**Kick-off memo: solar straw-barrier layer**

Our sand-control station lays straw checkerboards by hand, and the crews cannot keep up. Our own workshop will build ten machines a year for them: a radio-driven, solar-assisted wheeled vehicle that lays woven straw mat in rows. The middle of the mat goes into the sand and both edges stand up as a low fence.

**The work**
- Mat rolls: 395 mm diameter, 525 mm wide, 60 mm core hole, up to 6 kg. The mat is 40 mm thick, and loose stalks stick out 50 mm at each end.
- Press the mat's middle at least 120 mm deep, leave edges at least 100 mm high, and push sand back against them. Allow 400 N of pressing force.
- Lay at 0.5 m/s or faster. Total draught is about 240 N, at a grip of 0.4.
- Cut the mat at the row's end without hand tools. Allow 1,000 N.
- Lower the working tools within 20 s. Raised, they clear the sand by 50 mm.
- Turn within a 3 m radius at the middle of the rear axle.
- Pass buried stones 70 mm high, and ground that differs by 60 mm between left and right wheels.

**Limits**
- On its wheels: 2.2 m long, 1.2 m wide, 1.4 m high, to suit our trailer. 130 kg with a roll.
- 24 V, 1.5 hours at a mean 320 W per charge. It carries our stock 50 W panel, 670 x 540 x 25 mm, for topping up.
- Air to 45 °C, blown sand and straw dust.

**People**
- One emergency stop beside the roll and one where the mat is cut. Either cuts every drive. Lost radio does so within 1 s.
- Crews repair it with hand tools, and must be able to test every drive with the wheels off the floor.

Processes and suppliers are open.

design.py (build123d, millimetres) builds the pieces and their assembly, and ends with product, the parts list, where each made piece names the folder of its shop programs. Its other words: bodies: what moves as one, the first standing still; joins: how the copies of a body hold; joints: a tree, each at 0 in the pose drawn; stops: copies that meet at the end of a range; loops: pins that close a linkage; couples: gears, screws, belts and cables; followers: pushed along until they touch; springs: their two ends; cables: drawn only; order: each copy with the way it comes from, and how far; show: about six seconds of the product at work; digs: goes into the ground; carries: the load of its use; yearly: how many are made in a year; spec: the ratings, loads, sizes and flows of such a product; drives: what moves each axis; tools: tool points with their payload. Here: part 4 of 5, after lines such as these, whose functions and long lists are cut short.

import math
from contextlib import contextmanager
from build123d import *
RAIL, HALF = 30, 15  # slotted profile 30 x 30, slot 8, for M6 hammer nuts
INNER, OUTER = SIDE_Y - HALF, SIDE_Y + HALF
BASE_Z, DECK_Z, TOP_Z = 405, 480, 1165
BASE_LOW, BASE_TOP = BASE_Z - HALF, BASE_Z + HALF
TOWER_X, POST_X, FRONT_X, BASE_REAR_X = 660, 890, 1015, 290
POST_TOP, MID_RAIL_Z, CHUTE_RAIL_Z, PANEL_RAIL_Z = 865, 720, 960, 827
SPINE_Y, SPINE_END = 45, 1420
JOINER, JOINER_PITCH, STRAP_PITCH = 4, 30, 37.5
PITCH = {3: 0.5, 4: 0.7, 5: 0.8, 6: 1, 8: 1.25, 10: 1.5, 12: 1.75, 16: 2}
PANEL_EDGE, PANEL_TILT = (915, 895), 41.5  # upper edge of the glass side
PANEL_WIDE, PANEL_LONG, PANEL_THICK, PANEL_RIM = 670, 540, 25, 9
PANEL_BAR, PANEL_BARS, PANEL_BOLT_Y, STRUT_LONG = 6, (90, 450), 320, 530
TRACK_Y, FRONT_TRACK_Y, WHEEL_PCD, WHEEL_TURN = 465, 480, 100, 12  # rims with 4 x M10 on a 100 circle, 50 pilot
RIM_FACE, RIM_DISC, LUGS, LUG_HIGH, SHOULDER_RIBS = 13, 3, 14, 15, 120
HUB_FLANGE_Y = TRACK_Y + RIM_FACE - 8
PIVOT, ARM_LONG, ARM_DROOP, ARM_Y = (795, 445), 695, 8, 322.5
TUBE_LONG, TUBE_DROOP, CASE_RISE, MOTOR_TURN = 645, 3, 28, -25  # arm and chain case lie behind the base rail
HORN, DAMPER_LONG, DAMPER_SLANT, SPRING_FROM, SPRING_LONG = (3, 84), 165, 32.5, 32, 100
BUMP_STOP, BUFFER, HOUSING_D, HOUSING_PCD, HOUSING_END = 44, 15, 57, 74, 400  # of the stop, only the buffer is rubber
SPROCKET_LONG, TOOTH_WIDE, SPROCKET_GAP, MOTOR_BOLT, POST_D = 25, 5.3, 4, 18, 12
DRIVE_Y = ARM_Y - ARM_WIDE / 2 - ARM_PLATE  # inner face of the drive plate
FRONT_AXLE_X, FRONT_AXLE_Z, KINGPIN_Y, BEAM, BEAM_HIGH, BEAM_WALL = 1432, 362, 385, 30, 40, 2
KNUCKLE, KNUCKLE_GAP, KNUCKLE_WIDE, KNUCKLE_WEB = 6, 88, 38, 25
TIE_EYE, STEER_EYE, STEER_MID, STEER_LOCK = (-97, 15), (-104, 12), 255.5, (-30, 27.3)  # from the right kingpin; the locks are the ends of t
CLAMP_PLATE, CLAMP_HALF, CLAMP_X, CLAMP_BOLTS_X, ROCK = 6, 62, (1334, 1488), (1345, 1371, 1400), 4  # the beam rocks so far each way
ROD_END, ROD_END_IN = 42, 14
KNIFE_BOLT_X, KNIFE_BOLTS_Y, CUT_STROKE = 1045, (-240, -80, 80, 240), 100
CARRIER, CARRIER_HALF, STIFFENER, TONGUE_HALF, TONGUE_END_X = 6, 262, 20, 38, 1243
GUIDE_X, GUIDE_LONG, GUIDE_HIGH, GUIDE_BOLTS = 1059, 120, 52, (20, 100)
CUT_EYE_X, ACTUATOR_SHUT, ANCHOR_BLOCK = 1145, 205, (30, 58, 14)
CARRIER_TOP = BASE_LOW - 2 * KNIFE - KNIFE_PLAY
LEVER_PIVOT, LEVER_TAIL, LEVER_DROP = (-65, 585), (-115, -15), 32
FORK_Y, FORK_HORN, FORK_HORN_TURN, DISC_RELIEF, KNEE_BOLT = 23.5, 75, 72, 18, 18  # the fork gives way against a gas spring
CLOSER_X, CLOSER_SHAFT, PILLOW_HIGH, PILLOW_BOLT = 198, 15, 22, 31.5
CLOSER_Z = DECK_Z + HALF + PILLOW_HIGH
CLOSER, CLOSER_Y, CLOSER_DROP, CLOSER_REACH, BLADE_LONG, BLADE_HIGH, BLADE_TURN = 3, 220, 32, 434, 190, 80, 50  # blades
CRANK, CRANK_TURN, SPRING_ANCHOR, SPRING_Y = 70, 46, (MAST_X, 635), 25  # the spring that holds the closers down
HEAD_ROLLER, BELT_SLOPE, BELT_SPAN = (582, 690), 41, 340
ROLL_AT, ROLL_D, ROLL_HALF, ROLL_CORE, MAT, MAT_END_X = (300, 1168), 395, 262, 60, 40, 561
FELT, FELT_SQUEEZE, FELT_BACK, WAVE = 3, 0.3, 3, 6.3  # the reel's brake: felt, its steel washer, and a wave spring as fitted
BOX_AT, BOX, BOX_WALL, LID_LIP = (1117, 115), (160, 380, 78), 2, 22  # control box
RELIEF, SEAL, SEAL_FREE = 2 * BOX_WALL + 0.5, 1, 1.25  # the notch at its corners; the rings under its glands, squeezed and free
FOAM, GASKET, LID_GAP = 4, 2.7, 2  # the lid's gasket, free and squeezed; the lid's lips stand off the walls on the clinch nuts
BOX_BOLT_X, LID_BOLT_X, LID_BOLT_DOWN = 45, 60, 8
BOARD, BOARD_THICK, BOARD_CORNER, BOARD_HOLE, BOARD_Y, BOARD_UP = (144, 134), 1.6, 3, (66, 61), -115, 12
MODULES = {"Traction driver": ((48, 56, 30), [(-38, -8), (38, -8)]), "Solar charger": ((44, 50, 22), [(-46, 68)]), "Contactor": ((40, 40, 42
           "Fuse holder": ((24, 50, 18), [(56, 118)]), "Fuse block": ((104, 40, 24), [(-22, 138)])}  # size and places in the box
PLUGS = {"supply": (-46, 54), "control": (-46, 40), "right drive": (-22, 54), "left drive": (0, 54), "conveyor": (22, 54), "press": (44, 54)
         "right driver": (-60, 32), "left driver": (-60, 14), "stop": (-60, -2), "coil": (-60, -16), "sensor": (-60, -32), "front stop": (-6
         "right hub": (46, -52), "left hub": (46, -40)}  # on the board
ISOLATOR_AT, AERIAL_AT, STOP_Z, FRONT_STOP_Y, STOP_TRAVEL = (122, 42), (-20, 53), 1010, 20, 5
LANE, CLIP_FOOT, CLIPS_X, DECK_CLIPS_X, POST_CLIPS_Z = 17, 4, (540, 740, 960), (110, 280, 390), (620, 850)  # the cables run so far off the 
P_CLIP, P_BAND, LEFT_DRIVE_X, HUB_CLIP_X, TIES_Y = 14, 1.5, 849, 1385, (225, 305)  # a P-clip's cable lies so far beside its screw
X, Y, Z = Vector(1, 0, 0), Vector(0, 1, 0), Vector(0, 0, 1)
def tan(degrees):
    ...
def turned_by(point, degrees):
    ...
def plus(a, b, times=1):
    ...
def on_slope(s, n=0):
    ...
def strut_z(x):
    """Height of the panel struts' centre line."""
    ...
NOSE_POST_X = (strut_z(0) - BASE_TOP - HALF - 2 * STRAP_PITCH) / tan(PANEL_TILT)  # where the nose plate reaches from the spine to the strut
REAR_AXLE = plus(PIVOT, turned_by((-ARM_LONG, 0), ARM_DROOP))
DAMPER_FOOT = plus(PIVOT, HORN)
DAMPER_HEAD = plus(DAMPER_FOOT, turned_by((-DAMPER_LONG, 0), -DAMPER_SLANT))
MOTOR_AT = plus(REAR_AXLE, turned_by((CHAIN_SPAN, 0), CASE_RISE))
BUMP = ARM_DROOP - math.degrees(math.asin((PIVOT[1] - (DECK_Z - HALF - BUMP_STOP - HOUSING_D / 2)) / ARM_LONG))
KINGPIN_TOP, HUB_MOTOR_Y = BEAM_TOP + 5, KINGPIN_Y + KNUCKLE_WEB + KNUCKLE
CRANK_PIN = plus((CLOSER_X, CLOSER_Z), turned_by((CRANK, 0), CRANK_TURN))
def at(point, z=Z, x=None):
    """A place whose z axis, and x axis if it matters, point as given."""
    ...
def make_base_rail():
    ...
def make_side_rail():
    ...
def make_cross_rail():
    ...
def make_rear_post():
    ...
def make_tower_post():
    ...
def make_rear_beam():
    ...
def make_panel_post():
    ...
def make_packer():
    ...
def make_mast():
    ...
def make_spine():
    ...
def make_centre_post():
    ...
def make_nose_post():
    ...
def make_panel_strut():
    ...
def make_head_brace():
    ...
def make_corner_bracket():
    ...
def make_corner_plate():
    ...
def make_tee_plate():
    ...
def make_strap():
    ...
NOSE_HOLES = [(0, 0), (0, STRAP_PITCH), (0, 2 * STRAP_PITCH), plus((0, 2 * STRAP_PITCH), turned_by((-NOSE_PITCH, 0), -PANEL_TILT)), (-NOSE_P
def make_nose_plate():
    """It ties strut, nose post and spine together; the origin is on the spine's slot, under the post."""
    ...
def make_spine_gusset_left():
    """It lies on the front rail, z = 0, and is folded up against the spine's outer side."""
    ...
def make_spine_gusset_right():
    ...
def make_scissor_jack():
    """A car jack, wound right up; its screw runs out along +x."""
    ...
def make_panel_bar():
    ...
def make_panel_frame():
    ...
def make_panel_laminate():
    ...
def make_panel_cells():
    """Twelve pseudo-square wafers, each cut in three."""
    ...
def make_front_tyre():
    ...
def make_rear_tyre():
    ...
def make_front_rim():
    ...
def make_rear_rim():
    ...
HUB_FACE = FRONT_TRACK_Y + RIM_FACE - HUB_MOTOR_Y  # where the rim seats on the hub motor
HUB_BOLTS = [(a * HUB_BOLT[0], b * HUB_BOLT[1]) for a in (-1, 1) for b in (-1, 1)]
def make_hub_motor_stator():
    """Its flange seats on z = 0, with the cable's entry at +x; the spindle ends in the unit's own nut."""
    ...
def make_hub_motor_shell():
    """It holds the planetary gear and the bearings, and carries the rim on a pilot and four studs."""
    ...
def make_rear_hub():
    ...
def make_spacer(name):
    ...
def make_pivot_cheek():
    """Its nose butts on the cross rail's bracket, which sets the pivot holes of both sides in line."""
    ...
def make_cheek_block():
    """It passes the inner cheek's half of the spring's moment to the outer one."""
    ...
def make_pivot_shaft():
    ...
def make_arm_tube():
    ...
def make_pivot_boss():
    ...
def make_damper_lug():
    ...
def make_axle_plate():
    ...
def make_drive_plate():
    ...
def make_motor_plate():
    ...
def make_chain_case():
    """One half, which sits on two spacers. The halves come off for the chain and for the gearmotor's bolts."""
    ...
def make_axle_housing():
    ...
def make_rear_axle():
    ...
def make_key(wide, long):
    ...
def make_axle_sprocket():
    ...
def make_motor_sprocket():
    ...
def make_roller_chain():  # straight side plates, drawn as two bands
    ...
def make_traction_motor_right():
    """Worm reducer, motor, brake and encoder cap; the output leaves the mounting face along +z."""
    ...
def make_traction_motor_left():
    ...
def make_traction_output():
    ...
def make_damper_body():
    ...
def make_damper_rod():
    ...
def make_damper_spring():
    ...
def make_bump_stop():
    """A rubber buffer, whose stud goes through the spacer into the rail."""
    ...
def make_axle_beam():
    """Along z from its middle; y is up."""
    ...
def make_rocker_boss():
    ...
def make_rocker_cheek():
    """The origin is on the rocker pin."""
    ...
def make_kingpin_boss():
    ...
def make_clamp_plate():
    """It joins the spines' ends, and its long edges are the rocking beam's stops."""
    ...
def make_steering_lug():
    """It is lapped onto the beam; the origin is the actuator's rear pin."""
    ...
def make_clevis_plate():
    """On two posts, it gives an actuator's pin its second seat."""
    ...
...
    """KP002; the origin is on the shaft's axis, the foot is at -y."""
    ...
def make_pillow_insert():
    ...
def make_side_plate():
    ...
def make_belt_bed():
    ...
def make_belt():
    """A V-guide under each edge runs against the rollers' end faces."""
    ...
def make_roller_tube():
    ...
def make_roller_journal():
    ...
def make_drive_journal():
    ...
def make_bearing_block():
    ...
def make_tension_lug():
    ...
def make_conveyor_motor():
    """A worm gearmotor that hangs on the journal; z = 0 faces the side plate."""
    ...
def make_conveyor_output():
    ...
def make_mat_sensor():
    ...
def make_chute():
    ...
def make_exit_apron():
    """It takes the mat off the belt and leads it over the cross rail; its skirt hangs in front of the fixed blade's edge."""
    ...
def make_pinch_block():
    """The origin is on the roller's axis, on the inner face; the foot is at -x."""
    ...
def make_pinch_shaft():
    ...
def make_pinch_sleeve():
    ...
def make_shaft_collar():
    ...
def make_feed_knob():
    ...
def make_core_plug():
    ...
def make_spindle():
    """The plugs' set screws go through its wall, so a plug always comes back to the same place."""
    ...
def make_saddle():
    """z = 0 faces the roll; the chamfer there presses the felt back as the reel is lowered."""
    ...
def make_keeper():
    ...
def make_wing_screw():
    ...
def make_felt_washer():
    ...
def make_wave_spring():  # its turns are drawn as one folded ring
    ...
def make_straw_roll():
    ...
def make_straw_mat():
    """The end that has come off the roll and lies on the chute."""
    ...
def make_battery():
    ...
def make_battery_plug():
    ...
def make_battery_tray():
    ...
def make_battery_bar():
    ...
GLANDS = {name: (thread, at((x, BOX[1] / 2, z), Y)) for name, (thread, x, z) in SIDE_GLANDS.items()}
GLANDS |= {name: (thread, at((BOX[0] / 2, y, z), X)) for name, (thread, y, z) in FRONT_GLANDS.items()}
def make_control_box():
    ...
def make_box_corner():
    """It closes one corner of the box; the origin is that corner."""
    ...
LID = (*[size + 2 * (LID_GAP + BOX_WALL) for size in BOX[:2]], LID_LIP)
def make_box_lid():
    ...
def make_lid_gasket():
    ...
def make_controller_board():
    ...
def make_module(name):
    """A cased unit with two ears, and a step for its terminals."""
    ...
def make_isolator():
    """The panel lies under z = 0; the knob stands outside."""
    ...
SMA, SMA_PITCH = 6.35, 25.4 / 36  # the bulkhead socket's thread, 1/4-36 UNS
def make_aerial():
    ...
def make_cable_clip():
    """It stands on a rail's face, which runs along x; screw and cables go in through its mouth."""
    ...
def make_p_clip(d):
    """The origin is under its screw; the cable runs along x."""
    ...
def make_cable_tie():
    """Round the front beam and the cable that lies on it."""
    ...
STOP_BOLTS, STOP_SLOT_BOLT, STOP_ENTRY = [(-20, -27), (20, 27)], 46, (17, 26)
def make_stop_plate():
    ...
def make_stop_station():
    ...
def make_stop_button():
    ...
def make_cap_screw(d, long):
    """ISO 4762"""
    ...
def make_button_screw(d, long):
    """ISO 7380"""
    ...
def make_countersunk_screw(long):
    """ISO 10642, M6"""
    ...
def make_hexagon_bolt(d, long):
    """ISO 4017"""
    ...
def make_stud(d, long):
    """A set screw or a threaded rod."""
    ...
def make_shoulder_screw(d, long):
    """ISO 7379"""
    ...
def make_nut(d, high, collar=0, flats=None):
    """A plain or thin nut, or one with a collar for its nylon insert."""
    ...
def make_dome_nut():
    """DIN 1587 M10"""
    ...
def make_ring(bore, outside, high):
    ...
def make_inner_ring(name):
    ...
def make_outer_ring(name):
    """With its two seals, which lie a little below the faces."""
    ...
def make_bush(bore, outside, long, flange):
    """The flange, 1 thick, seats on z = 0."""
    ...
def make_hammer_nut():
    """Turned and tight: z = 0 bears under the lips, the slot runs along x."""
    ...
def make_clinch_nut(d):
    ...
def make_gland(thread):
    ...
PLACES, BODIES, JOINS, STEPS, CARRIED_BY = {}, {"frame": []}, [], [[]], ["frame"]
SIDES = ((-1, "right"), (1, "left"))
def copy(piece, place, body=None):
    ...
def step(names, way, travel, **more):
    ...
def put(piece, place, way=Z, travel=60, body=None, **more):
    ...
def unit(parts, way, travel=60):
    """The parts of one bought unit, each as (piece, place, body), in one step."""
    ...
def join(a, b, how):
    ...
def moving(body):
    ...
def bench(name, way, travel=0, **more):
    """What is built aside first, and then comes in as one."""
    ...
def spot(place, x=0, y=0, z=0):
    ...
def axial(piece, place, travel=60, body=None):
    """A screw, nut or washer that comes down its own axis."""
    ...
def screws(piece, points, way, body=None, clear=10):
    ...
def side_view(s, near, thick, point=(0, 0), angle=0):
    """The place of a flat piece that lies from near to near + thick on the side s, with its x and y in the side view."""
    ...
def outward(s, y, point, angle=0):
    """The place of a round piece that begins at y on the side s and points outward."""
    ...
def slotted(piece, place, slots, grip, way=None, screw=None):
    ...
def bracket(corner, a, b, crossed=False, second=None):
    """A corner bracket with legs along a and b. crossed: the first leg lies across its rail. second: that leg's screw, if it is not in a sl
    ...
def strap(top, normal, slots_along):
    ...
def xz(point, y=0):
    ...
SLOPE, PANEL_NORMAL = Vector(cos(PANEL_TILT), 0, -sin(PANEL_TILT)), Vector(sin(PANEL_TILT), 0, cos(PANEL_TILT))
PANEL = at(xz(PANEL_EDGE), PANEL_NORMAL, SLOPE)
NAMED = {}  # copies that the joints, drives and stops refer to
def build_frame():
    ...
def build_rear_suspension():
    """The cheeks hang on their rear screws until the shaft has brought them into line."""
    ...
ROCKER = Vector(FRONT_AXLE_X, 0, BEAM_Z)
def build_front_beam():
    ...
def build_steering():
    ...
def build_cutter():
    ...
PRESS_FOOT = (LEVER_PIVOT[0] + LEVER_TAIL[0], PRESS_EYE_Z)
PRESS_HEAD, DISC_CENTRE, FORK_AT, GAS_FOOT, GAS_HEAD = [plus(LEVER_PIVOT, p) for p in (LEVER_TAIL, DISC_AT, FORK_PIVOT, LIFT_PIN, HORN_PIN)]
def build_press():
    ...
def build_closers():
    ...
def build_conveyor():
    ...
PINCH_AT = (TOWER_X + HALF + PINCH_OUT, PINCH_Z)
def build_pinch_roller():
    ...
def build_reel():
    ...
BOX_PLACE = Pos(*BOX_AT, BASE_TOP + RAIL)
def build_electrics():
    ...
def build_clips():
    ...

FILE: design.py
def close_box():
    """The lid slides in from the right, under the panel, and drops on."""
    high = BOX[2]
    with bench("box lid", None, path=[[0, 0, LID_LIP - 2], [0, -BOX[1] - 120, 0]]):
        lid = put("Box lid", BOX_PLACE * Pos(0, 0, high + GASKET + BOX_WALL) * Rot(180, 0, 0))
        join(put("Lid gasket", BOX_PLACE * Pos(0, 0, high + GASKET - FOAM), -Z, 30), lid, "glue")
    for s, _ in SIDES:
        screws("Button screw M4x8", [spot(BOX_PLACE, x, s * LID[1] / 2, high - LID_BOLT_DOWN) for x in (-LID_BOLT_X, LID_BOLT_X)], Y * s)


def build_struts():
    for s, _ in SIDES:
        y, out, face, floor = s * SPINE_Y, Y * s, POST_X + HALF, BASE_TOP + RAIL
        put("Nose post", at((NOSE_POST_X, y, floor)))
        put("Panel strut", at((face, y, strut_z(face)), SLOPE, PANEL_NORMAL))
        strap((FRONT_X, y + s * HALF, strut_z(FRONT_X)), out, (SLOPE, Z, Z))
        foot = (NOSE_POST_X, BASE_TOP + HALF)
        slots = [(xz(plus(foot, p), y + s * HALF), out, along) for p, along in zip(NOSE_HOLES, (X, Z, SLOPE, SLOPE, X))]
        slotted("Nose plate", side_view(s, SPINE_Y + HALF, JOINER, foot), slots, JOINER)
        x = (strut_z(0) - PANEL_RAIL_Z) / tan(PANEL_TILT)
        bracket((face, y + s * HALF, PANEL_RAIL_Z), out, X, second=(Vector(x, y + s * HALF, PANEL_RAIL_Z), out, SLOPE))


def mount_panel():
    under = -PANEL_THICK - PANEL_BAR
    for x in PANEL_BARS:
        slotted("Panel bar", PANEL * Pos(x, 0, under), [(spot(PANEL, x, s * SPINE_Y, under), PANEL_NORMAL, SLOPE) for s, _ in SIDES], PANEL_BAR)
    frame, laminate, cells = unit([(piece, PANEL, "frame") for piece in ("Panel frame", "Panel laminate", "Panel cells")], PANEL_NORMAL)
    join(laminate, frame, "glue")  # bedded in silicone by the panel's maker
    join(cells, laminate, "glue")
    for s, _ in SIDES:
        screws("Cap screw M6x16", [spot(PANEL, x, s * PANEL_BOLT_Y, under) for x in PANEL_BARS], -PANEL_NORMAL)


def mount_wheels():
    for s, side in SIDES:
        out = Y * s
        with moving(f"{side} rear wheel"):
            with bench(f"{side} rear hub", out, 90):
                put("Rear hub", outward(s, HUB_FLANGE_Y - 30, REAR_AXLE, CASE_RISE))
                screws("Hexagon bolt M10x20", [spot(outward(s, HUB_FLANGE_Y, REAR_AXLE, CASE_RISE + a), WHEEL_PCD / 2) for a in range(0, 360, 90)], -out)
            axial("Washer M16", outward(s, HUB_FLANGE_Y + 16, REAR_AXLE), 40)
            axial("Lock nut M16", outward(s, HUB_FLANGE_Y + 19, REAR_AXLE), 40)
        for end, track, centre, angle in (("Rear", TRACK_Y, REAR_AXLE, CASE_RISE), ("Front", FRONT_TRACK_Y, (FRONT_AXLE_X, FRONT_AXLE_Z), WHEEL_TURN)):
            with moving(f"{side} {end.lower()} wheel"):
                place = outward(s, track, centre, angle)
                NAMED[side, end] = unit([(f"{end} tyre", place, None), (f"{end} rim", place, None)], out, 110)
                step([copy("Dome nut M10", place * Rot(0, 0, a) * Pos(WHEEL_PCD / 2, 0, RIM_FACE + RIM_DISC)) for a in range(0, 360, 90)], out, 40)


build_frame()
build_rear_suspension()
build_press()
build_closers()
build_front_beam()
build_cutter()
TIE_ENDS, STEER_FOOT, STEER_HEAD = build_steering()
build_conveyor()
build_pinch_roller()
build_electrics()
build_clips()
build_struts()
mount_panel()
close_box()
mount_wheels()
build_reel()


def copies(name, piece):
    return [place * piece for place in PLACES[name]]


if __name__ == "__main__":
    assembly = Compound(children=[
        *copies("Scissor jack", make_scissor_jack()),  # Scissor jack
        *copies("Rear beam", make_rear_beam()),  # Rear beam
        *copies("Rear post", make_rear_post()),  # Rear post
        *copies("Hammer nut", make_hammer_nut()),  # Hammer nut
        *copies("Corner bracket", make_corner_bracket()),  # Corner bracket
        *copies("Cap screw M6x12", make_cap_screw(6, 12)),  # Cap screw M6x12
        *copies("Base rail", make_base_rail()),  # Base rail
        *copies("Cross rail", make_cross_rail()),  # Cross rail
        *copies("Deflector", make_deflector()),  # Deflector
        *copies("Button screw M6x10", make_button_screw(6, 10)),  # Button screw M6x10
        *copies("P-clip 10", make_p_clip(10)),  # P-clip 10
        *copies("Tower post", make_tower_post()),  # Tower post
        *copies("Panel post", make_panel_post()),  # Panel post
        *copies("Tee plate", make_tee_plate()),  # Tee plate
        *copies("Packer", make_packer()),  # Packer
        *copies("Side rail", make_side_rail()),  # Side rail
        *copies("Strap", make_strap()),  # Strap
        *copies("Corner plate", make_corner_plate()),  # Corner plate
        *copies("Mast", make_mast()),  # Mast
        *copies("Spine", make_spine()),  # Spine
        *copies("Centre post", make_centre_post()),  # Centre post
        *copies("Spine gusset right", make_spine_gusset_right()),  # Spine gusset right
        *copies("Spine gusset left", make_spine_gusset_left()),  # Spine gusset left
        *copies("Bump spacer", make_spacer("Bump spacer")),  # Bump spacer
        *copies("Bump stop", make_bump_stop()),  # Bump stop
        *copies("Pivot cheek", make_pivot_cheek()),  # Pivot cheek
        *copies("Arm tube", make_arm_tube()),  # Arm tube
        *copies("Pivot boss", make_pivot_boss()),  # Pivot boss
        *copies("Arm sleeve", make_spacer("Arm sleeve")),  # Arm sleeve
        *copies("Axle plate", make_axle_plate()),  # Axle plate
        *copies("Drive plate", make_drive_plate()),  # Drive plate
        *copies("Damper lug", make_damper_lug()),  # Damper lug
        *copies("Hexagon bolt M8x50", make_hexagon_bolt(8, 50)),  # Hexagon bolt M8x50
        *copies("Lock nut M8", make_nut(8, 6.8, 2.4)),  # Lock nut M8
        *copies("Plain bush 16", make_bush(16, 18, 17, 24)),  # Plain bush 16
        *copies("Axle housing", make_axle_housing()),  # Axle housing
        *copies("Cap screw M6x20", make_cap_screw(6, 20)),  # Cap screw M6x20
        *copies("Lock nut M6", make_nut(6, 5.2, 1.8)),  # Lock nut M6
        *copies("Bearing 6204 inner ring", make_inner_ring("6204")),  # Bearing 6204 inner ring
        *copies("Bearing 6204 outer ring", make_outer_ring("6204")),  # Bearing 6204 outer ring
        *copies("Rear bearing spacer", make_spacer("Rear bearing spacer")),  # Rear bearing spacer
        *copies("Rear axle", make_rear_axle()),  # Rear axle
        *copies("Sprocket spacer", make_spacer("Sprocket spacer")),  # Sprocket spacer
        *copies("Key 6x20", make_key(6, 20)),  # Key 6x20
        *copies("Key 6x36", make_key(6, 36)),  # Key 6x36
        *copies("Axle sprocket", make_axle_sprocket()),  # Axle sprocket
        *copies("Large washer M8", make_ring(8.4, 24, 2)),  # Large washer M8
        *copies("Cap screw M8x16", make_cap_screw(8, 16)),  # Cap screw M8x16
        *copies("Case spacer", make_spacer("Case spacer")),  # Case spacer
        *copies("Traction motor right", make_traction_motor_right()),  # Traction motor right
        *copies("Traction output", make_traction_output()),  # Traction output
        *copies("Motor plate", make_motor_plate()),  # Motor plate
        *copies("Washer M6", make_ring(6.4, 12, 1.6)),  # Washer M6
        *copies("Hexagon bolt M6x16", make_hexagon_bolt(6, 16)),  # Hexagon bolt M6x16
        *copies("Motor sprocket", make_motor_sprocket()),  # Motor sprocket
        *copies("Set screw M5x6", make_stud(5, 6)),  # Set screw M5x6
        *copies("Cap screw M6x60", make_cap_screw(6, 60)),  # Cap screw M6x60
        *copies("Roller chain", make_roller_chain()),  # Roller chain
        *copies("Chain case", make_chain_case()),  # Chain case
        *copies("Cap screw M4x16", make_cap_screw(4, 16)),  # Cap screw M4x16
        *copies("Lock nut M4", make_nut(4, 3.2, 1.8)),  # Lock nut M4
        *copies("Damper body", make_damper_body()),  # Damper body
        *copies("Damper rod", make_damper_rod()),  # Damper rod
        *copies("Damper spring", make_damper_spring()),  # Damper spring
        *copies("Shoulder screw 8x40", make_shoulder_screw(8, 40)),  # Shoulder screw 8x40
        *copies("Cap screw M6x65", make_cap_screw(6, 65)),  # Cap screw M6x65
        *copies("Shoulder screw 8x55", make_shoulder_screw(8, 55)),  # Shoulder screw 8x55
        *copies("Traction motor left", make_traction_motor_left()),  # Traction motor left
        *copies("Pivot shaft", make_pivot_shaft()),  # Pivot shaft
        *copies("Cheek block", make_cheek_block()),  # Cheek block
        *copies("Pivot block", make_pivot_block()),  # Pivot block
        *copies("Bronze bush 12", make_bush(12, 16, 13, 22)),  # Bronze bush 12
        *copies("Cap screw M6x50", make_cap_screw(6, 50)),  # Cap screw M6x50
        *copies("Mast arm", make_mast_arm()),  # Mast arm
        *copies("Press lever", make_press_lever()),  # Press lever
        *copies("Shoulder screw 12x45", make_shoulder_screw(12, 45)),  # Shoulder screw 12x45
        *copies("Lock nut M10", make_nut(10, 8.4, 3)),  # Lock nut M10
        *copies("Knee block", make_knee_block()),  # Knee block
        *copies("Cap screw M6x55", make_cap_screw(6, 55)),  # Cap screw M6x55
        *copies("Gas spring body", make_gas_spring_body()),  # Gas spring body
        *copies("Gas spring rod", make_gas_spring_rod()),  # Gas spring rod
        *copies("Eye spacer", make_spacer("Eye spacer")),  # Eye spacer
        *copies("Lift sleeve", make_spacer("Lift sleeve")),  # Lift sleeve
        *copies("Shoulder screw 12x60", make_shoulder_screw(12, 60)),  # Shoulder screw 12x60
        *copies("Disc hub", make_disc_hub()),  # Disc hub
        *copies("Press disc", make_press_disc()),  # Press disc
        *copies("Hexagon bolt M8x12", make_hexagon_bolt(8, 12)),  # Hexagon bolt M8x12
        *copies("Bearing 6001 inner ring", make_inner_ring("6001")),  # Bearing 6001 inner ring
        *copies("Bearing 6001 outer ring", make_outer_ring("6001")),  # Bearing 6001 outer ring
        *copies("Disc bearing spacer", make_spacer("Disc bearing spacer")),  # Disc bearing spacer
        *copies("Dust cap", make_dust_cap()),  # Dust cap
        *copies("Disc fork", make_disc_fork()),  # Disc fork
        *copies("Plain bush 12", make_bush(12, 14, 7, 20)),  # Plain bush 12
        *copies("Washer M12", make_ring(13, 24, 2.5)),  # Washer M12
        *copies("Washer M10", make_ring(10.5, 20, 2)),  # Washer M10
        *copies("Press actuator housing", make_press_actuator_housing()),  # Press actuator housing
        *copies("Press actuator rod", make_press_actuator_rod()),  # Press actuator rod
        *copies("Spacer 5", make_spacer("Spacer 5")),  # Spacer 5
        *copies("Spacer 6", make_spacer("Spacer 6")),  # Spacer 6
        *copies("Shoulder screw 8x45", make_shoulder_screw(8, 45)),  # Shoulder screw 8x45
        *copies("Clevis post", make_spacer("Clevis post")),  # Clevis post
        *copies("Closer spring", make_closer_spring()),  # Closer spring
        *copies("Large washer M6", make_ring(6.4, 18, 1.6)),  # Large washer M6
        *copies("Cap screw M6x30", make_cap_screw(6, 30)),  # Cap screw M6x30
        *copies("Closer arm", make_closer_arm()),  # Closer arm
        *copies("Closer hub", make_closer_hub()),  # Closer hub
        *copies("Closer right", make_closer_right()),  # Closer right
        *copies("Closer left", make_closer_left()),  # Closer left
        *copies("Lift tongue", make_lift_tongue()),  # Lift tongue
        *copies("Pillow block", make_pillow_block()),  # Pillow block
        *copies("Pillow block insert", make_pillow_insert()),  # Pillow block insert
        *copies("Closer shaft", make_closer_shaft()),  # Closer shaft
        *copies("Spring pin 5x30", make_ring(3, 5, 30)),  # Spring pin 5x30
        *copies("Set screw M4x4", make_stud(4, 4)),  # Set screw M4x4
        *copies("Cap screw M6x35", make_cap_screw(6, 35)),  # Cap screw M6x35
        *copies("Clamp plate", make_clamp_plate()),  # Clamp plate
        *copies("Rocker cheek", make_rocker_cheek()),  # Rocker cheek
        *copies("Axle beam", make_axle_beam()),  # Axle beam
        *copies("Rocker boss", make_rocker_boss()),  # Rocker boss
        *copies("Kingpin boss", make_kingpin_boss()),  # Kingpin boss
        *copies("Steering lug", make_steering_lug()),  # Steering lug
        *copies("Shoulder screw 12x100", make_shoulder_screw(12, 100)),  # Shoulder screw 12x100
        *copies("Fixed blade", make_fixed_blade()),  # Fixed blade
        *copies("Countersunk screw M6x12", make_countersunk_screw(12)),  # Countersunk screw M6x12
        *copies("Anchor block", make_anchor_block()),  # Anchor block
        *copies("Cutter actuator housing", make_short_actuator_housing()),  # Cutter actuator housing
        *copies("Cutter actuator rod", make_short_actuator_rod()),  # Cutter actuator rod
        *copies("Clevis plate", make_clevis_plate()),  # Clevis plate
        *copies("Cap screw M6x45", make_cap_screw(6, 45)),  # Cap screw M6x45
        *copies("Knife stiffener", make_knife_stiffener()),  # Knife stiffener
        *copies("Knife carrier", make_knife_carrier()),  # Knife carrier
        *copies("Knife", make_knife()),  # Knife
        *copies("Button screw M6x25", make_button_screw(6, 25)),  # Button screw M6x25
        *copies("Shoulder screw 8x30", make_shoulder_screw(8, 30)),  # Shoulder screw 8x30
        *copies("Knife guide", make_knife_guide()),  # Knife guide
        *copies("Cutter guard", make_cutter_guard()),  # Cutter guard
        *copies("Mat bar", make_mat_bar()),  # Mat bar
        *copies("Knife pad", make_knife_pad()),  # Knife pad
        *copies("Washer M8", make_ring(8.4, 16, 1.6)),  # Washer M8
        *copies("Cap screw M8x80", make_cap_screw(8, 80)),  # Cap screw M8x80
        *copies("Guard hanger", make_guard_hanger()),  # Guard hanger
        *copies("Guard bar", make_guard_bar()),  # Guard bar
        *copies("Knuckle right", make_knuckle_right()),  # Knuckle right
        *copies("Hub motor stator", make_hub_motor_stator()),  # Hub motor stator
        *copies("Hub motor shell", make_hub_motor_shell()),  # Hub motor shell
        *copies("Knuckle left", make_knuckle_left()),  # Knuckle left
        *copies("Short actuator housing", make_short_actuator_housing()),  # Short actuator housing
        *copies("Short actuator rod", make_short_actuator_rod()),  # Short actuator rod
        *copies("Long clevis post", make_spacer("Long clevis post")),  # Long clevis post
        *copies("Shoulder screw 8x35", make_shoulder_screw(8, 35)),  # Shoulder screw 8x35
        *copies("Tie rod", make_tie_rod()),  # Tie rod
        *copies("Thin nut M8", make_nut(8, 4)),  # Thin nut M8
        *copies("Rod end", make_rod_end()),  # Rod end
        *copies("Rod end ball", make_rod_end_ball()),  # Rod end ball
        *copies("Cap screw M8x30", make_cap_screw(8, 30)),  # Cap screw M8x30
        *copies("Exit apron", make_exit_apron()),  # Exit apron
        *copies("Belt bed", make_belt_bed()),  # Belt bed
        *copies("Clinch nut M5", make_clinch_nut(5)),  # Clinch nut M5
        *copies("Bed spacer", make_spacer("Bed spacer")),  # Bed spacer
        *copies("Side plate", make_side_plate()),  # Side plate
        *copies("Button screw M5x25", make_button_screw(5, 25)),  # Button screw M5x25
        *copies("Roller tube", make_roller_tube()),  # Roller tube
        *copies("Roller journal", make_roller_journal()),  # Roller journal
        *copies("Drive journal", make_drive_journal()),  # Drive journal
        *copies("Belt", make_belt()),  # Belt
        *copies("Head brace", make_head_brace()),  # Head brace
        *copies("Cap screw M8x20", make_cap_screw(8, 20)),  # Cap screw M8x20
        *copies("Bearing block", make_bearing_block()),  # Bearing block
        *copies("Tension lug", make_tension_lug()),  # Tension lug
        *copies("Cap screw M5x20", make_cap_screw(5, 20)),  # Cap screw M5x20
        *copies("Nut M6", make_nut(6, 5.2)),  # Nut M6
        *copies("Hexagon bolt M6x60", make_hexagon_bolt(6, 60)),  # Hexagon bolt M6x60
        *copies("Key 4x20", make_key(4, 20)),  # Key 4x20
        *copies("Spacer 15", make_spacer("Spacer 15")),  # Spacer 15
        *copies("Conveyor motor", make_conveyor_motor()),  # Conveyor motor
        *copies("Conveyor output", make_conveyor_output()),  # Conveyor output
        *copies("Mat sensor", make_mat_sensor()),  # Mat sensor
        *copies("Thin nut M12x1", make_nut(12, 6)),  # Thin nut M12x1
        *copies("Cap screw M6x10", make_cap_screw(6, 10)),  # Cap screw M6x10
        *copies("Conveyor standoff", make_spacer("Conveyor standoff")),  # Conveyor standoff
        *copies("Cap screw M6x90", make_cap_screw(6, 90)),  # Cap screw M6x90
        *copies("Hood", make_hood()),  # Hood
        *copies("Button screw M5x12", make_button_screw(5, 12)),  # Button screw M5x12
        *copies("Chute", make_chute()),  # Chute
        *copies("Pinch shaft", make_pinch_shaft()),  # Pinch shaft
        *copies("Pinch sleeve", make_pinch_sleeve()),  # Pinch sleeve
        *copies("Pinch block", make_pinch_block()),  # Pinch block
        *copies("Bearing 6002 inner ring", make_inner_ring("6002")),  # Bearing 6002 inner ring
        *copies("Bearing 6002 outer ring", make_outer_ring("6002")),  # Bearing 6002 outer ring
        *copies("Shaft collar", make_shaft_collar()),  # Shaft collar
        *copies("Feed knob", make_feed_knob()),  # Feed knob
        *copies("Cap screw M6x16", make_cap_screw(6, 16)),  # Cap screw M6x16
        *copies("Control box", make_control_box()),  # Control box
        *copies("Box corner", make_box_corner()),  # Box corner
        *copies("Standoff M3x12", make_ring(3, 4.2, BOARD_UP)),  # Standoff M3x12
        *copies("Clinch nut M4", make_clinch_nut(4)),  # Clinch nut M4
        *copies("Sealing ring M16", make_ring(16.1, 19, SEAL_FREE)),  # Sealing ring M16
        *copies("Cable gland M16", make_gland(16)),  # Cable gland M16
        *copies("Gland nut M16", make_nut(16, 5, flats=22)),  # Gland nut M16
        *copies("Sealing ring M12", make_ring(12.1, 15, SEAL_FREE)),  # Sealing ring M12
        *copies("Cable gland M12", make_gland(12)),  # Cable gland M12
        *copies("Gland nut M12", make_nut(12, 5, flats=18)),  # Gland nut M12
        *copies("Bonded seal M6", make_ring(6.7, 11, SEAL)),  # Bonded seal M6
        *copies("Aerial", make_aerial()),  # Aerial
        *copies("Aerial nut", make_nut(SMA, 2, flats=8)),  # Aerial nut
        *copies("Traction driver", make_module("Traction driver")),  # Traction driver
        *copies("Cap screw M4x10", make_cap_screw(4, 10)),  # Cap screw M4x10
        *copies("Solar charger", make_module("Solar charger")),  # Solar charger
        *copies("Contactor", make_module("Contactor")),  # Contactor
        *copies("Fuse holder", make_module("Fuse holder")),  # Fuse holder
        *copies("Fuse block", make_module("Fuse block")),  # Fuse block
        *copies("Isolator", make_isolator()),  # Isolator
        *copies("Thin nut M16x1.5", make_nut(16, 8)),  # Thin nut M16x1.5
        *copies("Controller board", make_controller_board()),  # Controller board
        *copies("Cap screw M3x6", make_cap_screw(3, 6)),  # Cap screw M3x6
        *copies("Battery tray", make_battery_tray()),  # Battery tray
        *copies("Threaded rod M6x255", make_stud(6, 255)),  # Threaded rod M6x255
        *copies("Battery", make_battery()),  # Battery
        *copies("Battery plug", make_battery_plug()),  # Battery plug
        *copies("Battery bar", make_battery_bar()),  # Battery bar
        *copies("Stop station", make_stop_station()),  # Stop station
        *copies("Stop button", make_stop_button()),  # Stop button
        *copies("Stop plate", make_stop_plate()),  # Stop plate
        *copies("Cable clip", make_cable_clip()),  # Cable clip
        *copies("Button screw M6x12", make_button_screw(6, 12)),  # Button screw M6x12
        *copies("P-clip 6.5", make_p_clip(6.5)),  # P-clip 6.5
        *copies("Cable tie", make_cable_tie()),  # Cable tie
        *copies("Nose post", make_nose_post()),  # Nose post
        *copies("Panel strut", make_panel_strut()),  # Panel strut
        *copies("Nose plate", make_nose_plate()),  # Nose plate
        *copies("Panel bar", make_panel_bar()),  # Panel bar
        *copies("Panel frame", make_panel_frame()),  # Panel frame

        *copies("Panel laminate", make_panel_laminate()),  # Panel laminate
        *copies("Panel cells", make_panel_cells()),  # Panel cells
        *copies("Box lid", make_box_lid()),  # Box lid
        *copies("Lid gasket", make_lid_gasket()),  # Lid gasket
        *copies("Button screw M4x8", make_button_screw(4, 8)),  # Button screw M4x8
        *copies("Rear hub", make_rear_hub()),  # Rear hub
        *copies("Hexagon bolt M10x20", make_hexagon_bolt(10, 20)),  # Hexagon bolt M10x20
        *copies("Washer M16", make_ring(17, 30, 3)),  # Washer M16
        *copies("Lock nut M16", make_nut(16, 14.8, 4.8)),  # Lock nut M16
        *copies("Rear tyre", make_rear_tyre()),  # Rear tyre
        *copies("Rear rim", make_rear_rim()),  # Rear rim
        *copies("Dome nut M10", make_dome_nut()),  # Dome nut M10
        *copies("Front tyre", make_front_tyre()),  # Front tyre
        *copies("Front rim", make_front_rim()),  # Front rim
        *copies("Straw mat", make_straw_mat()),  # Straw mat
        *copies("Saddle", make_saddle()),  # Saddle
        *copies("Cap screw M6x25", make_cap_screw(6, 25)),  # Cap screw M6x25
        *copies("Straw roll", make_straw_roll()),  # Straw roll
        *copies("Core plug", make_core_plug()),  # Core plug
        *copies("Spindle", make_spindle()),  # Spindle
        *copies("Set screw M5x25", make_stud(5, 25)),  # Set screw M5x25
        *copies("Wave spring", make_wave_spring()),  # Wave spring
        *copies("Washer M20", make_ring(21, 37, FELT_BACK)),  # Washer M20
        *copies("Felt washer", make_felt_washer()),  # Felt washer
        *copies("Keeper", make_keeper()),  # Keeper
        *copies("Wing screw", make_wing_screw()),  # Wing screw
    ])


# ================================================================ the product
def made(name, material, finish, **more):
    return {name: {"folder": name.lower().replace(" ", "_"), "material": material, "finish": finish, **more}}


def bought(name, what, material=None, finish=None, grams=None, **more):
    return {name: {"bought": what, **({"material": material, "finish": finish, "grams": grams} if material else {}), **more}}


def thread(male, d, start, end, pitch=None):
    return {"male": male, "d": d, "pitch": pitch or PITCH[d], "from": list(start), "to": list(end)}


def standard_parts():
    norms = {"Cap screw": "ISO4762", "Button screw": "ISO7380", "Countersunk screw": "ISO10642", "Hexagon bolt": "ISO4017", "Set screw": "ISO4026", "Threaded rod": "ROD", "Lock nut": "ISO10511", "Thin nut": "ISO4035",
             "Nut": "ISO4032", "Dome nut": "DIN1587", "Washer": "ISO7089", "Clinch nut": "CLINCH", "Standoff": "STANDOFF", "Cable gland": "GLAND"}
    parts = {}
    for name in PLACES:
        kind, _, size = name.rpartition(" ")
        if kind in norms:
            parts |= bought(name, f"{norms[kind]} {size}")
        elif kind.startswith("Bearing") and size == "ring":
            parts |= bought(name, "BEARING " + kind.split()[1])
        elif kind == "Shoulder screw":
            d, long = map(int, size.split("x"))
            parts |= bought(name, f"ground shoulder screw ISO 7379, {d} x {long} with M{d - 2} end", "alloy steel", "blackened steel", round(0.0062 * d * d * (long + 2.5 * d)),
                            threads=[thread(True, d - 2, (0, 0, -long), (0, 0, -long - (11 if d == 8 else 16)))])
        elif kind == "Key":
            d, long = map(int, size.split("x"))
            parts |= bought(name, f"parallel key DIN 6885 A {d} x {d} x {long}", "steel C45", "steel", round(0.0075 * d * d * long, 1))
    return parts


PROFILE, SHEET, PLATE, STEEL, SHAFT, ACETAL = "aluminium 6063-T6", "aluminium 5052-H32", "aluminium 6061-T6", "mild steel S235", "hardened shaft steel", "acetal (POM)"
STRONG = "structural steel S355"
RED, BLACK, WHITE, STRAW = "#b3202a paint", "black paint", "white paint", "#a87c48 paint"
MADE = {
    (PROFILE, "aluminium"): ["Base rail", "Side rail", "Cross rail", "Rear post", "Tower post", "Rear beam", "Panel post", "Packer", "Mast", "Spine", "Centre post", "Nose post", "Panel strut", "Head brace"],
    (SHEET, "aluminium"): ["Corner plate", "Tee plate", "Strap", "Deflector", "Guard hanger", "Belt bed", "Keeper", "Battery tray", "Battery bar", "Control box", "Box lid", "Stop plate",
                           "Nose plate", "Spine gusset right", "Spine gusset left"],
    (SHEET, WHITE): ["Chute", "Exit apron"],
    (SHEET, BLACK): ["Motor plate"],
    (PLATE, "aluminium"): ["Panel bar", "Axle housing", "Knife carrier", "Guard bar", "Cheek block", "Knee block", "Pivot block", "Disc hub", "Dust cap", "Roller tube", "Bearing block", "Tension lug",
                           "Shaft collar", "Feed knob", "Spindle", "Conveyor standoff", "Case spacer", "Tie rod", "Bump spacer", "Bed spacer", "Eye spacer", "Anchor block", "Knife stiffener", "Mat bar"],
    (PLATE, RED): ["Pivot cheek", "Damper lug", "Press lever"],
    (PLATE, BLACK): ["Mast arm", "Disc fork", "Side plate", "Rear hub"],
    (STEEL, BLACK): ["Arm tube", "Pivot boss", "Arm sleeve", "Axle plate", "Drive plate", "Axle beam", "Kingpin boss", "Rocker boss", "Steering lug", "Knuckle right", "Knuckle left"],
    (STEEL, "zinc steel"): ["Closer arm", "Closer hub", "Lift tongue", "Clevis plate"],
    (STRONG, BLACK): ["Clamp plate", "Rocker cheek"],
    (STRONG, "zinc steel"): ["Closer right", "Closer left"],
    ("steel C45", "zinc steel"): ["Rear axle", "Drive journal", "Closer shaft"],
    ("aluminium 7075-T6", "aluminium"): ["Roller journal"],
    ("stainless steel 303", "stainless steel"): ["Rear bearing spacer", "Sprocket spacer", "Disc bearing spacer", "Spacer 5", "Spacer 6", "Spacer 15", "Lift sleeve", "Clevis post", "Long clevis post"],
    (SHAFT, "chrome"): ["Pivot shaft", "Pinch shaft"],
    ("tool steel O1", "blackened steel"): ["Knife", "Fixed blade"],
    ("wear steel 450 HB", BLACK): ["Press disc"],
    (ACETAL, "white plastic"): ["Pinch block", "Saddle"],
    (ACETAL, "black plastic"): ["Knife guide", "Knife pad", "Core plug"],
    ("PC", "clear"): ["Hood", "Cutter guard"],
    ("PA12", "black plastic"): ["Chain case", "Box corner", "Cable clip"],
    ("rubber NR", "#2c6b3f rubber"): ["Pinch sleeve"],
    ("felt", "grey felt"): ["Felt washer"],
    ("foam", "black rubber"): ["Lid gasket"],
    ("FR4", "green plastic"): ["Controller board"],
}
TRACTION = "worm gearbox motor 24 V 250 W, 60:1, 50 rpm, 26 N m, with power-off brake and Hall encoder"
FEED_MOTOR = "worm gearbox motor 24 V 60 W, 15:1, 213 rpm, 1.8 N m, hollow shaft 12, with encoder"
SHORT_ACTUATOR = "electric linear actuator 24 V 1.5 A, 500 N, 30 mm/s, stroke 100, self-locking, with end switches and potentiometer"
CUTTER_ACTUATOR = "electric linear actuator 24 V 2 A, 1000 N, 15 mm/s, stroke 100, self-locking, with end switches and potentiometer"
PRESS_ACTUATOR = "electric linear actuator 24 V 2 A, 2500 N, 4 mm/s, stroke 150, self-locking, with adjustable end switches and potentiometer"
HUB_MOTOR = "geared hub motor 24 V 120 W, 26 rpm, 30 N m, with built-in driver and CAN bus, flange mounting, 4 studs M10 on 100"
GAS_STRUT = "gas spring 10/22, 1200 N, stroke 60, eyes 12"  # on a 75 arm: the fork gives way at about 410 N on the disc
DAMPER = "coil-over damper 165, eyes 8, spring 260 N/mm with 5.5 mm of preload"
SOLAR = "framed solar panel 18 V 50 W, 670 x 540 x 25"
FRONT_WHEEL, REAR_WHEEL = "pneumatic wheel 4.00-8, road tread, steel rim 4 x 100", "pneumatic wheel 4.00-10, lugged tread, split steel rim 4 x 100"
PACK, STOP = "LiFePO4 battery 24 V 20 Ah with protection board for 60 A (100 A peak), 80 A fuse, thermistor and keyed socket", "emergency stop station 68 x 68, 40 mm head, latching, 1 NC 3 A, with gland"
PILLOW, ROD_END_NAME = "pillow block KP002, shaft 15", "male rod end M8, bore 8"
MOTOR_THREADS = [thread(False, 6, (a * MOTOR_BOLT, b * MOTOR_BOLT, 0), (a * MOTOR_BOLT, b * MOTOR_BOLT, -12)) for a in (-1, 1) for b in (-1, 1)]
PIECES = {name: entry for (material, finish), names in MADE.items() for each in names for name, entry in made(each, material, finish).items()} | standard_parts()
for entry in (
    bought("Corner bracket", "corner bracket 3030, slot 8, die-cast", "aluminium A380", "aluminium", 20),
    bought("Hammer nut", "hammer nut for profile 30, slot 8, M6, steel, with a leaf that keeps it in place", "mild steel", "zinc steel", 3.2,
           threads=[thread(False, 6, (0, 0, 1.6), (0, 0, -4.2))]),  # the leaf is left out
    bought("Scissor jack", "scissor jack 1 t, 390 high", "steel", BLACK, 1900),
    bought("Panel frame", SOLAR, "aluminium", "aluminium", 750, threads=[thread(False, 6, (x, s * PANEL_BOLT_Y, -PANEL_THICK), (x, s * PANEL_BOLT_Y, 11 - PANEL_THICK)) for x in PANEL_BARS for s in (-1, 1)]),
    bought("Panel laminate", SOLAR, "glass", "white plastic", 2750),
    bought("Panel cells", SOLAR, "silicon", "#30323c plastic", 130),
    bought("Front tyre", FRONT_WHEEL, "rubber", "black rubber", 2030),
    bought("Front rim", FRONT_WHEEL, "steel", BLACK, 1150),
    bought("Rear tyre", REAR_WHEEL, "rubber", "black rubber", 2600),
    bought("Rear rim", REAR_WHEEL, "steel", "#262a1a paint", 1600),
    bought("Plain bush 16", "flanged plain bush 16 x 18 x 17, flange 24, plastic", "filled pa6 with solid lubricant", "dark grey plastic", 1.7),
    bought("Plain bush 12", "flanged plain bush 12 x 14 x 7, flange 20, plastic", "filled pa6 with solid lubricant", "dark grey plastic", 0.7),
    bought("Bronze bush 12", "flanged sintered bronze bush 12 x 16 x 13, flange 22", "sintered bronze", "bronze", 9),
    bought("Large washer M6", "large washer ISO7093 M6, 18 x 1.6, zinc steel", "mild steel", "zinc steel", 2.8),
    bought("Large washer M8", "large washer ISO7093 M8, 24 x 2, zinc steel", "mild steel", "zinc steel", 6),
    bought("Bonded seal M6", "bonded seal M6, 6.7 x 11 x 1, nitrile", "steel with a rubber lip", "zinc steel", 0.35),
    *[bought(f"Sealing ring M{d}", f"flat sealing ring for cable gland M{d}, NBR, {SEAL_FREE} thick", "rubber", "black rubber", d / 100) for d in (12, 16)],
    *[bought(f"Gland nut M{d}", f"lock nut for cable gland M{d} x 1.5", "pa6", "light grey plastic", d / 12, threads=[thread(False, d, (0, 0, 0), (0, 0, 5), 1.5)]) for d in (12, 16)],
    bought("Spring pin 5x30", "spring pin ISO 8752 5 x 30", "spring steel", "blackened steel", 2.9),
    bought("Axle sprocket", "sprocket 06B-1, 30 teeth, bore 20, keyway 6", "steel C45", "steel", 390),
    bought("Motor sprocket", "sprocket for 06B-1 chain, 15 teeth, finished bore 15 with keyway and one set screw", "steel C45", "steel", 168, threads=[thread(False, 5, (17, 0, 15), (9.8, 0, 15))]),
    bought("Roller chain", "roller chain 06B-1, simplex, 60 pitches", "steel", "grey steel", 234),
    bought("Traction motor right", TRACTION, "aluminium and steel", BLACK, 3000, threads=MOTOR_THREADS),
    bought("Traction motor left", TRACTION, "aluminium and steel", BLACK, 3000, threads=MOTOR_THREADS),
    bought("Traction output", TRACTION, "steel", "steel", 130),
    bought("Damper body", DAMPER, "steel", "chrome", 230),
    bought("Damper rod", DAMPER, "steel and aluminium", RED, 110),
    bought("Damper spring", DAMPER, "spring steel", "chrome", 375),
    bought("Bump stop", "rubber buffer 25 x 15, stud M6 x 37", "rubber", "black rubber", 22, threads=[thread(True, 6, (0, 0, 0), (0, 0, BUFFER - BUMP_STOP - 8))]),
    bought("Hub motor stator", HUB_MOTOR, "steel and copper", BLACK, 2200, threads=[thread(False, 8, (y, x, 0), (y, x, 12)) for x, y in HUB_BOLTS]),
    bought("Hub motor shell", HUB_MOTOR, "aluminium and steel", BLACK, 1200,
           threads=[thread(True, 10, (*p, HUB_FACE), (*p, HUB_FACE + 12)) for a in range(0, 360, 90) for p in [turned_by((WHEEL_PCD / 2, 0), a)]]),
    bought("Rod end", ROD_END_NAME, "zinc steel", "zinc steel", 28, threads=[thread(True, 8, (0, 0, -16), (0, 0, -ROD_END))]),
    bought("Rod end ball", ROD_END_NAME, "bearing steel", "chrome", 10),
    bought("Short actuator housing", SHORT_ACTUATOR, "aluminium and zinc", "dark grey paint", 720),
    bought("Short actuator rod", SHORT_ACTUATOR, "stainless steel", "chrome", 200),
    bought("Cutter actuator housing", CUTTER_ACTUATOR, "aluminium and zinc", "dark grey paint", 720),
    bought("Cutter actuator rod", CUTTER_ACTUATOR, "stainless steel", "chrome", 200),
    bought("Gas spring body", GAS_STRUT, "steel", BLACK, 140),
    bought("Gas spring rod", GAS_STRUT, "steel", "chrome", 70),
    bought("Closer spring", "extension spring 3 x 24, 42 coils, 198 inside its eyes, 2.1 N/mm, initial tension 40 N", "spring steel", "zinc steel", 165),  # 170 N at work: 12 N m on the closers
    bought("Wave spring", "crest-to-crest wave spring 22 x 30, free height 10, 16 N/mm", "stainless spring steel 301", "stainless steel", 4),  # 60 N as fitted: 0.5 N m on the reel
    bought("Press actuator housing", PRESS_ACTUATOR, "aluminium and zinc", "aluminium", 850),
    bought("Press actuator rod", PRESS_ACTUATOR, "stainless steel", "chrome", 280),
    bought("Pillow block", PILLOW, "zinc", "zinc", 95),
    bought("Pillow block insert", PILLOW, "bearing steel", "steel", 35, threads=[thread(False, 4, (11, 0, 11.5), (7.5, 0, 11.5))]),
    bought("Belt", "conveyor belt, white rubber on fabric, 534 x 2 x 840, with two V-guides K6 and hinged lacing", "rubber", "#e4e1da plastic", 1010),  # it opens at the lacing's pin; drawn endless
    bought("Conveyor motor", FEED_MOTOR, "aluminium and steel", BLACK, 900),
    bought("Conveyor output", FEED_MOTOR, "steel", "steel", 190),
    bought("Mat sensor", "infrared diffuse sensor M12, 24 V, NPN", "brass", "nickel", 25, threads=[thread(True, 12, (0, 0, 0), (0, 0, 45), 1)]),
    bought("Wing screw", "wing screw DIN 316 M5 x 16", "steel", "zinc steel", 9, threads=[thread(True, 5, (0, 0, 0), (0, 0, -16))]),
    bought("Straw roll", "roll of woven straw mat, 525 wide", "straw", STRAW, 3600, prop=True),
    bought("Straw mat", "woven straw mat, 525 wide", "straw", STRAW, 400, prop=True),
    bought("Battery", PACK, "abs", "black plastic", 4500),
    bought("Battery plug", "keyed battery plug, 2 poles, 90 A", "pa6", "yellow plastic", 15),
    bought("Traction driver", "brushed motor driver 24 V 30 A, PWM and direction, with current limit", "aluminium", BLACK, 90),
    bought("Solar charger", "step-up solar charger 18 V to 29.2 V, 3 A, with 5 A fuse", "aluminium", "aluminium", 80),
    bought("Contactor", "DC contactor 24 V coil, 100 A", "pa6", "black plastic", 130),
    bought("Fuse holder", "MIDI fuse holder 32 V with 60 A fuse, and a tap with 5 A fuse", "pa6", "black plastic", 35),
    bought("Fuse block", "blade fuse block 32 V 100 A with negative bus; fuses 30, 30, 10, 10 and 15 A", "pa6", "black plastic", 110),
    *[bought(f"P-clip {d}", f"rubber-lined P-clip DIN 3016 for a {d} cable, band 12", "steel and rubber", "zinc steel", grams) for d, grams in ((6.5, 4), (10, 6))],
    bought("Cable tie", "cable tie 4.8 x 200", "pa6", "black plastic", 1.2, flexible=True),
    bought("Isolator", "rotary isolator switch 32 V 20 A, M16 bush", "pa6", "red plastic", 45, threads=[thread(True, 16, (0, 0, 0), (0, 0, -14), 1.5)]),
    bought("Aerial", "2.4 GHz aerial with RP-SMA bulkhead socket and U.FL lead", "abs", "black plastic", 12, threads=[thread(True, SMA, (0, 0, 0), (0, 0, -9), SMA_PITCH)]),
    bought("Aerial nut", "bulkhead nut for SMA, 1/4-36 UNS, 8 across flats", "brass", "nickel", 0.4, threads=[thread(False, SMA, (0, 0, 0), (0, 0, 2), SMA_PITCH)]),
    bought("Stop station", STOP, "abs", "yellow plastic", 100, threads=[thread(False, 4, (*p, 0), (*p, 10)) for p in STOP_BOLTS]),
    bought("Stop button", STOP, "pa6", "red plastic", 28),
):
    PIECES |= entry


def joint(name, on, moves, point, axis, kind="hinge", **more):
    return {"name": name, "type": kind, "on": on, "moves": moves, "at": list(point), "axis": list(Vector(axis).normalized()), **more}


def loop(a, b, point, axis):
    return {"between": [a, b], "at": list(point), "axis": list(axis)}


JOINTS, LOOPS, COUPLES, STOPS, SPRINGS, DRIVES = [], [], [], [], [], []  # the ranges of steering, cutter and press end at their actuators' end switches
JOINTS.append(joint("front axle", "frame", "front axle", ROCKER, X, range=[-ROCK, ROCK], holds_by="load"))  # the ground rocks it, so all four wheels bear
STOPS += [{"joint": "front axle", "at": s * ROCK, "between": [NAMED["beam"], NAMED["clamp plate"]]} for s, _ in SIDES]
for s, side in SIDES:
    arm, foot, head = f"{side} arm", xz(DAMPER_FOOT, s * ARM_Y), xz(DAMPER_HEAD, s * ARM_Y)
    up = (head - foot).normalized()
    body, rod, spring = NAMED[side, "damper"]
    JOINTS += [
        joint(f"{side} suspension", "frame", arm, xz(PIVOT, s * ARM_Y), Y, range=[0, BUMP]),
        joint(f"{side} damper swing", "frame", f"{side} damper", foot, Y),
        joint(f"{side} damper stroke", f"{side} damper", f"{side} damper rod", foot + up * 90, -up, "slide", range=[0, 8]),
        joint(f"{side} drive wheel", arm, f"{side} rear wheel", xz(REAR_AXLE, s * INNER), Y),
        joint(f"{side} motor", arm, f"{side} motor shaft", xz(MOTOR_AT, s * (DRIVE_Y - 70)), Y),
        joint("steering" if s < 0 else "left kingpin", "front axle", f"{side} knuckle", (FRONT_AXLE_X, s * KINGPIN_Y, KINGPIN_TOP - KNUCKLE_GAP / 2), Z, **({"range": list(STEER_LOCK)} if s < 0 else {})),
        joint(f"{side} front wheel", f"{side} knuckle", f"{side} front wheel", (FRONT_AXLE_X, s * (FRONT_TRACK_Y - 20), FRONT_AXLE_Z), Y)]
    LOOPS.append(loop(f"{side} damper rod", arm, head, Y))
    COUPLES.append({"follows": f"{side} motor", "drive": f"{side} drive wheel", "between": [NAMED[side, "small"], NAMED[side, "big"]], "belt": NAMED[side, "chain"]})
    STOPS.append({"joint": f"{side} suspension", "at": BUMP, "between": [NAMED[side, "housing"], NAMED[side, "bump stop"]]})
    STOPS.append({"joint": f"{side} suspension", "at": 0, "between": [rod, body]})
    SPRINGS.append({"copy": spring, "from": [f"{side} damper", list(foot + up * SPRING_FROM)], "to": [f"{side} damper rod", list(foot + up * (SPRING_FROM + SPRING_LONG))]})
    # 0.8 N m x 60 x 0.55 in the worm x 2 x 0.96 in the chain; 3000 rpm / 120
    DRIVES.append({"joint": f"{side} drive wheel", "by": NAMED[side, "motor"], "rated": 50, "peak": 90, "speed": 150, "brake": True})
    DRIVES.append({"joint": f"{side} front wheel", "by": NAMED[side, "hub motor"], "rated": 30, "peak": 50, "speed": 156})  # the press takes its force off the rear wheels, so the front ones pull too
JOINTS += [
    joint("tie rod", "right knuckle", "tie rod", TIE_ENDS[0], Z),
    joint("steering actuator swing", "front axle", "steering actuator", STEER_FOOT, Z),
    joint("steering actuator stroke", "steering actuator", "steering rod", STEER_FOOT - Y * 140, -Y, "slide", range=[ACTUATOR_SHUT - STEER_MID, ACTUATOR_SHUT + CUT_STROKE - STEER_MID]),
    joint("cutter", "frame", "knife", (GUIDE_X + GUIDE_LONG / 2, 0, CARRIER_TOP - CARRIER / 2), -X, "slide", range=[0, CUT_STROKE]),
    joint("press lift", "frame", "press lever", xz(LEVER_PIVOT), Y, range=[0, LEVER_DROP]),
    joint("press actuator swing", "frame", "press actuator", xz(PRESS_FOOT), Y),
    joint("press actuator stroke", "press actuator", "press rod", xz(PRESS_FOOT) - Z * 210, Z, "slide", range=[-5, 145]),
    joint("disc relief", "press lever", "disc fork", xz(FORK_AT), -Y, range=[0, DISC_RELIEF], after={"press lift": LEVER_DROP}, holds_by=NAMED["gas spring"]),
    joint("gas spring swing", "press lever", "gas spring", xz(GAS_FOOT), Y),
    joint("gas spring stroke", "gas spring", "gas spring rod", (xz(GAS_FOOT) + xz(GAS_HEAD)) / 2, xz(GAS_FOOT) - xz(GAS_HEAD), "slide", range=[0, 24]),
    joint("press disc", "disc fork", "press disc", xz(DISC_CENTRE), Y),
    joint("closers", "frame", "closers", (CLOSER_X, 0, CLOSER_Z), -Y, range=[0, CLOSER_DROP + 1]),  # the swing that the lift pin gives; a stone can push them higher
    joint("conveyor", "frame", "head roller", xz(HEAD_ROLLER), Y),
    joint("tail roller", "frame", "tail roller", xz(on_slope(BELT_SPAN)), Y),
    joint("pinch roller", "frame", "pinch roller", xz(PINCH_AT), -Y),
    *[joint(name, "frame", f"{name} button", spot(place, z=8), -place.z_axis.direction, "slide", range=[0, STOP_TRAVEL], holds_by=NAMED[name])
      for name, place in zip(("emergency stop", "front emergency stop"), PLACES["Stop button"])],
    joint("reel", "frame", "reel", xz(ROLL_AT), -Y, holds_by=[NAMED["felt"], NAMED["saddle"]])]
LOOPS += [loop("tie rod", "left knuckle", TIE_ENDS[1], Z), loop("steering rod", "right knuckle", STEER_HEAD, Z), loop("press rod", "press lever", xz(PRESS_HEAD), Y),
          loop("gas spring rod", "disc fork", xz(GAS_HEAD), Y)]
COUPLES.append({"follows": "tail roller", "drive": "conveyor", "between": [NAMED["tail roller"], NAMED["head roller"]], "belt": NAMED["belt"]})
STOPS += [{"joint": "cutter", "at": end, "between": NAMED["cutter"][::-1]} for end in (0, CUT_STROKE)]
STOPS += [{"joint": "disc relief", "at": end, "between": [NAMED["horn pin"], NAMED["lever"]]} for end in (0, DISC_RELIEF)]
SPRINGS.append({"copy": NAMED["closer spring"], "from": ["frame", list(xz(SPRING_ANCHOR, SPRING_Y))], "to": ["closers", list(xz(CRANK_PIN, SPRING_Y))]})
DRIVES += [  # the three actuators have no brakes: their screws lock themselves
    {"joint": "steering", "by": NAMED["steering"], "rated": 42, "peak": 50, "speed": 16, "brake": True},
    {"joint": "cutter", "by": NAMED["cutter"], "rated": 1000, "peak": 1200, "speed": 15, "brake": True},
    {"joint": "press lift", "by": NAMED["press"], "rated": 260, "peak": 290, "speed": 2, "brake": True},
    {"joint": "conveyor", "by": NAMED["conveyor"], "rated": 1.8, "peak": 3, "speed": 1280}]  # 603 mm/s, over the wheels' 589; the peak is that of the bridge's 5.6 A limit


def cable(d, *corners, finish="black rubber"):
    """Straight runs between the corners, with bends of four diameters. It starts on the frame; a body's name among the corners carries those that follow it."""
    bodies, points = ["frame"], []
    for corner in corners:
        if isinstance(corner, str):
            bodies[-1] = corner
        else:
            points.append(Vector(corner))
            bodies.append(bodies[-1])
    ways = [(b - a).normalized() for a, b in zip(points, points[1:])]
    through = [[bodies[0], points[0], ways[0]]]
    for body, point, before, after in zip(bodies[1:], points[1:], ways, ways[1:]):
        back = 4 * d * tan(before.get_angle(after) / 2)
        through += [[body, point - before * back, before], [body, point + after * back, after]]
    through.append([bodies[-1], points[-1], ways[-1]])
    return {"d": d, "finish": finish, "through": [[body, list(point), list(way)] for body, point, way in through]}


def gland(name, out):
    return spot(BOX_PLACE * GLANDS[name][1], z=out)


def from_box(name, z):
    """Out of its gland, and down to its lane on the outside of the left base rail."""
    return gland(name, -SHEATH_IN), gland(name, LANE_Y - gland(name, 0).Y), Vector(CLIPS_X[-1] + 40, LANE_Y, z)


def over_deck(name, lane_z, y):
    """Along the base rail, then over to the inner side of the deck rail, away from the rear tyre, and to the foot of the rear post."""
    low, arch = DECK_Z + HALF + LANE, CLOSER_Z + 18
    return (*from_box(name, lane_z), (CLIPS_X[0] - 30 - (BASE_Z - lane_z), LANE_Y, lane_z), (CLIPS_X[0] - 45 - (BASE_Z - lane_z), LANE_Y, low), (DECK_CLIPS_X[2] + 35, y, low),
            (CLOSER_X + 55, y, low), (CLOSER_X + 18, y, arch), (CLOSER_X - 18, y, arch), (CLOSER_X - 55, y, low), (HALF + LANE, y, low))


def lead(piece, k, point, way, *outs):
    """Points in front of a bought unit's cable entry, and the entry itself."""
    return [spot(PLACES[piece][k], *(Vector(point) + way * out)) for out in (*outs, 0)]


def terminal(name, k, end, x=0):
    (_, wide, high), places = MODULES[name]
    return spot(BOX_PLACE, places[k][0] + x, places[k][1] + end * (wide / 2 - 5), BOX_WALL + high - 8)


def plug(name):
    return spot(BOX_PLACE, PLUGS[name][0], BOARD_Y + PLUGS[name][1], BOARD_UP + BOARD_THICK)


def wire(d, start, end, high, finish="grey plastic"):
    """Inside the box: up from a terminal or from a gland's mouth, across, and down to a terminal."""
    first = [gland(start, -SHEATH_IN), gland(start, -SHEATH_IN - 4 * d - 1)] if isinstance(start, str) else [start]
    z = spot(BOX_PLACE, z=high).Z
    over = [] if abs(first[-1].Z - z) < 1 else [Vector(first[-1].X, first[-1].Y, z)]
    return cable(d, *first, *over, (end.X, end.Y, z), end, finish=finish)


# Supply rails
#   24 V battery rail: LiFePO4 pack 24 V 20 Ah with its own 80 A fuse; cables "battery plus" and "battery minus", 10 mm2; 60 A fuse in the box.
#   The panel (18 V, 2.8 A) charges it through the step-up charger, 29.2 V 1.7 A.
#   24 V drive rail: the battery rail behind the 100 A contactor. The fuse block shares it out: 30 A to each traction driver, 10 A to each hub motor, 15 A to the board's bridges and the brakes.
#   24 V control rail: the 5 A tap of the battery rail, through the isolator, to the board. It feeds the contactor's coil through both stop buttons in series,
#   so either button, or the isolator, cuts every drive and lets the brakes fall in. The board reads the drive rail back, and reports a contactor that sticks.
#   3.3 V logic rail: step-down regulator on the controller board, 1 A, from the control rail.
# What each part hangs on
#   Right and left traction motor, 13 A, 24 A peak: one 30 A driver each; cables "right drive" and "left drive", 2 x 2.5 mm2 + 6 x 0.25 mm2.
#   Their brakes, 0.4 A each: a low-side switch each on the board. Their Hall encoders: counter inputs on the board. Both run in the drive cables.
#   Right and left hub motor, 5 A, 9 A peak: built-in drivers, on the board's CAN bus; cables "right hub" and "left hub", 2 x 1.5 mm2 + 2 x 0.25 mm2.
#   Conveyor motor, 3.3 A, and its encoder: a 6 A bridge and counter inputs on the board; cable "conveyor", 2 x 0.75 mm2 + 4 x 0.14 mm2.
#   Press, cutter (2 A each) and steering (1.5 A) actuators: a 3.6 A bridge each on the board, potentiometers on analogue inputs, end switches inside;
#   cables "press", "cutter" and "steering", 2 x 0.75 mm2 + 3 x 0.14 mm2.
#   Mat sensor: digital input on the board; cable "sensor". Stop buttons: in series with the coil, and read by the board; cables "stop" and "front stop".
#   Contactor coil, 0.2 A: low-side switch on the board, which is open in reset and opens after 0.5 s without radio. Aerial: U.FL lead to the radio module.
#   The inertial sensor is on the board. There is no fan.
# Plugs on the board, keyed by series and by number of ways
#   Drive rail: XT30. Control rail: JST VH, 2 ways. Conveyor and the three actuators: Micro-Fit 3.0, 2 x 3, with one pin-out.
#   JST XH: brake and encoder 6 ways, mat sensor 5, contactor coil 4, traction drivers 3, stop buttons and CAN 2. The CAN leads are too short to reach the stop buttons' sockets.
SHEATH_IN, LANE_Y, RED_WIRE, BLACK_WIRE = 8, OUTER + LANE, "red plastic", "black plastic"
ACTUATOR_ENTRY, MOTOR_ENTRY, HUB_ENTRY, STATION_ENTRY = (-34, 0, 3), (220, -28, -38), (45, 0, 6), (STOP_ENTRY[0], -54, STOP_ENTRY[1])
ISOLATOR_IN, ISOLATOR_OUT = [spot(BOX_PLACE, BOX[0] / 2 - x, ISOLATOR_AT[0], ISOLATOR_AT[1] + 6.5) for x in (26, 17)]
UP_POST, THIN, THICK = HALF + LANE, 6.5 / 2 + P_BAND + 0.1, 5 + P_BAND + 0.1  # a cable's middle, off the rear posts' middle, and off the rail under a P-clip
ON_RAIL, BY_POST = (POST_X - HALF - THICK, BASE_Z + P_CLIP), POST_X - HALF - THIN
RIGHT_ENTRY, LEFT_ENTRY = [lead(f"Traction motor {side}", 0, (MOTOR_ENTRY[0], -s * MOTOR_ENTRY[1], MOTOR_ENTRY[2]), X, 50) for s, side in SIDES]
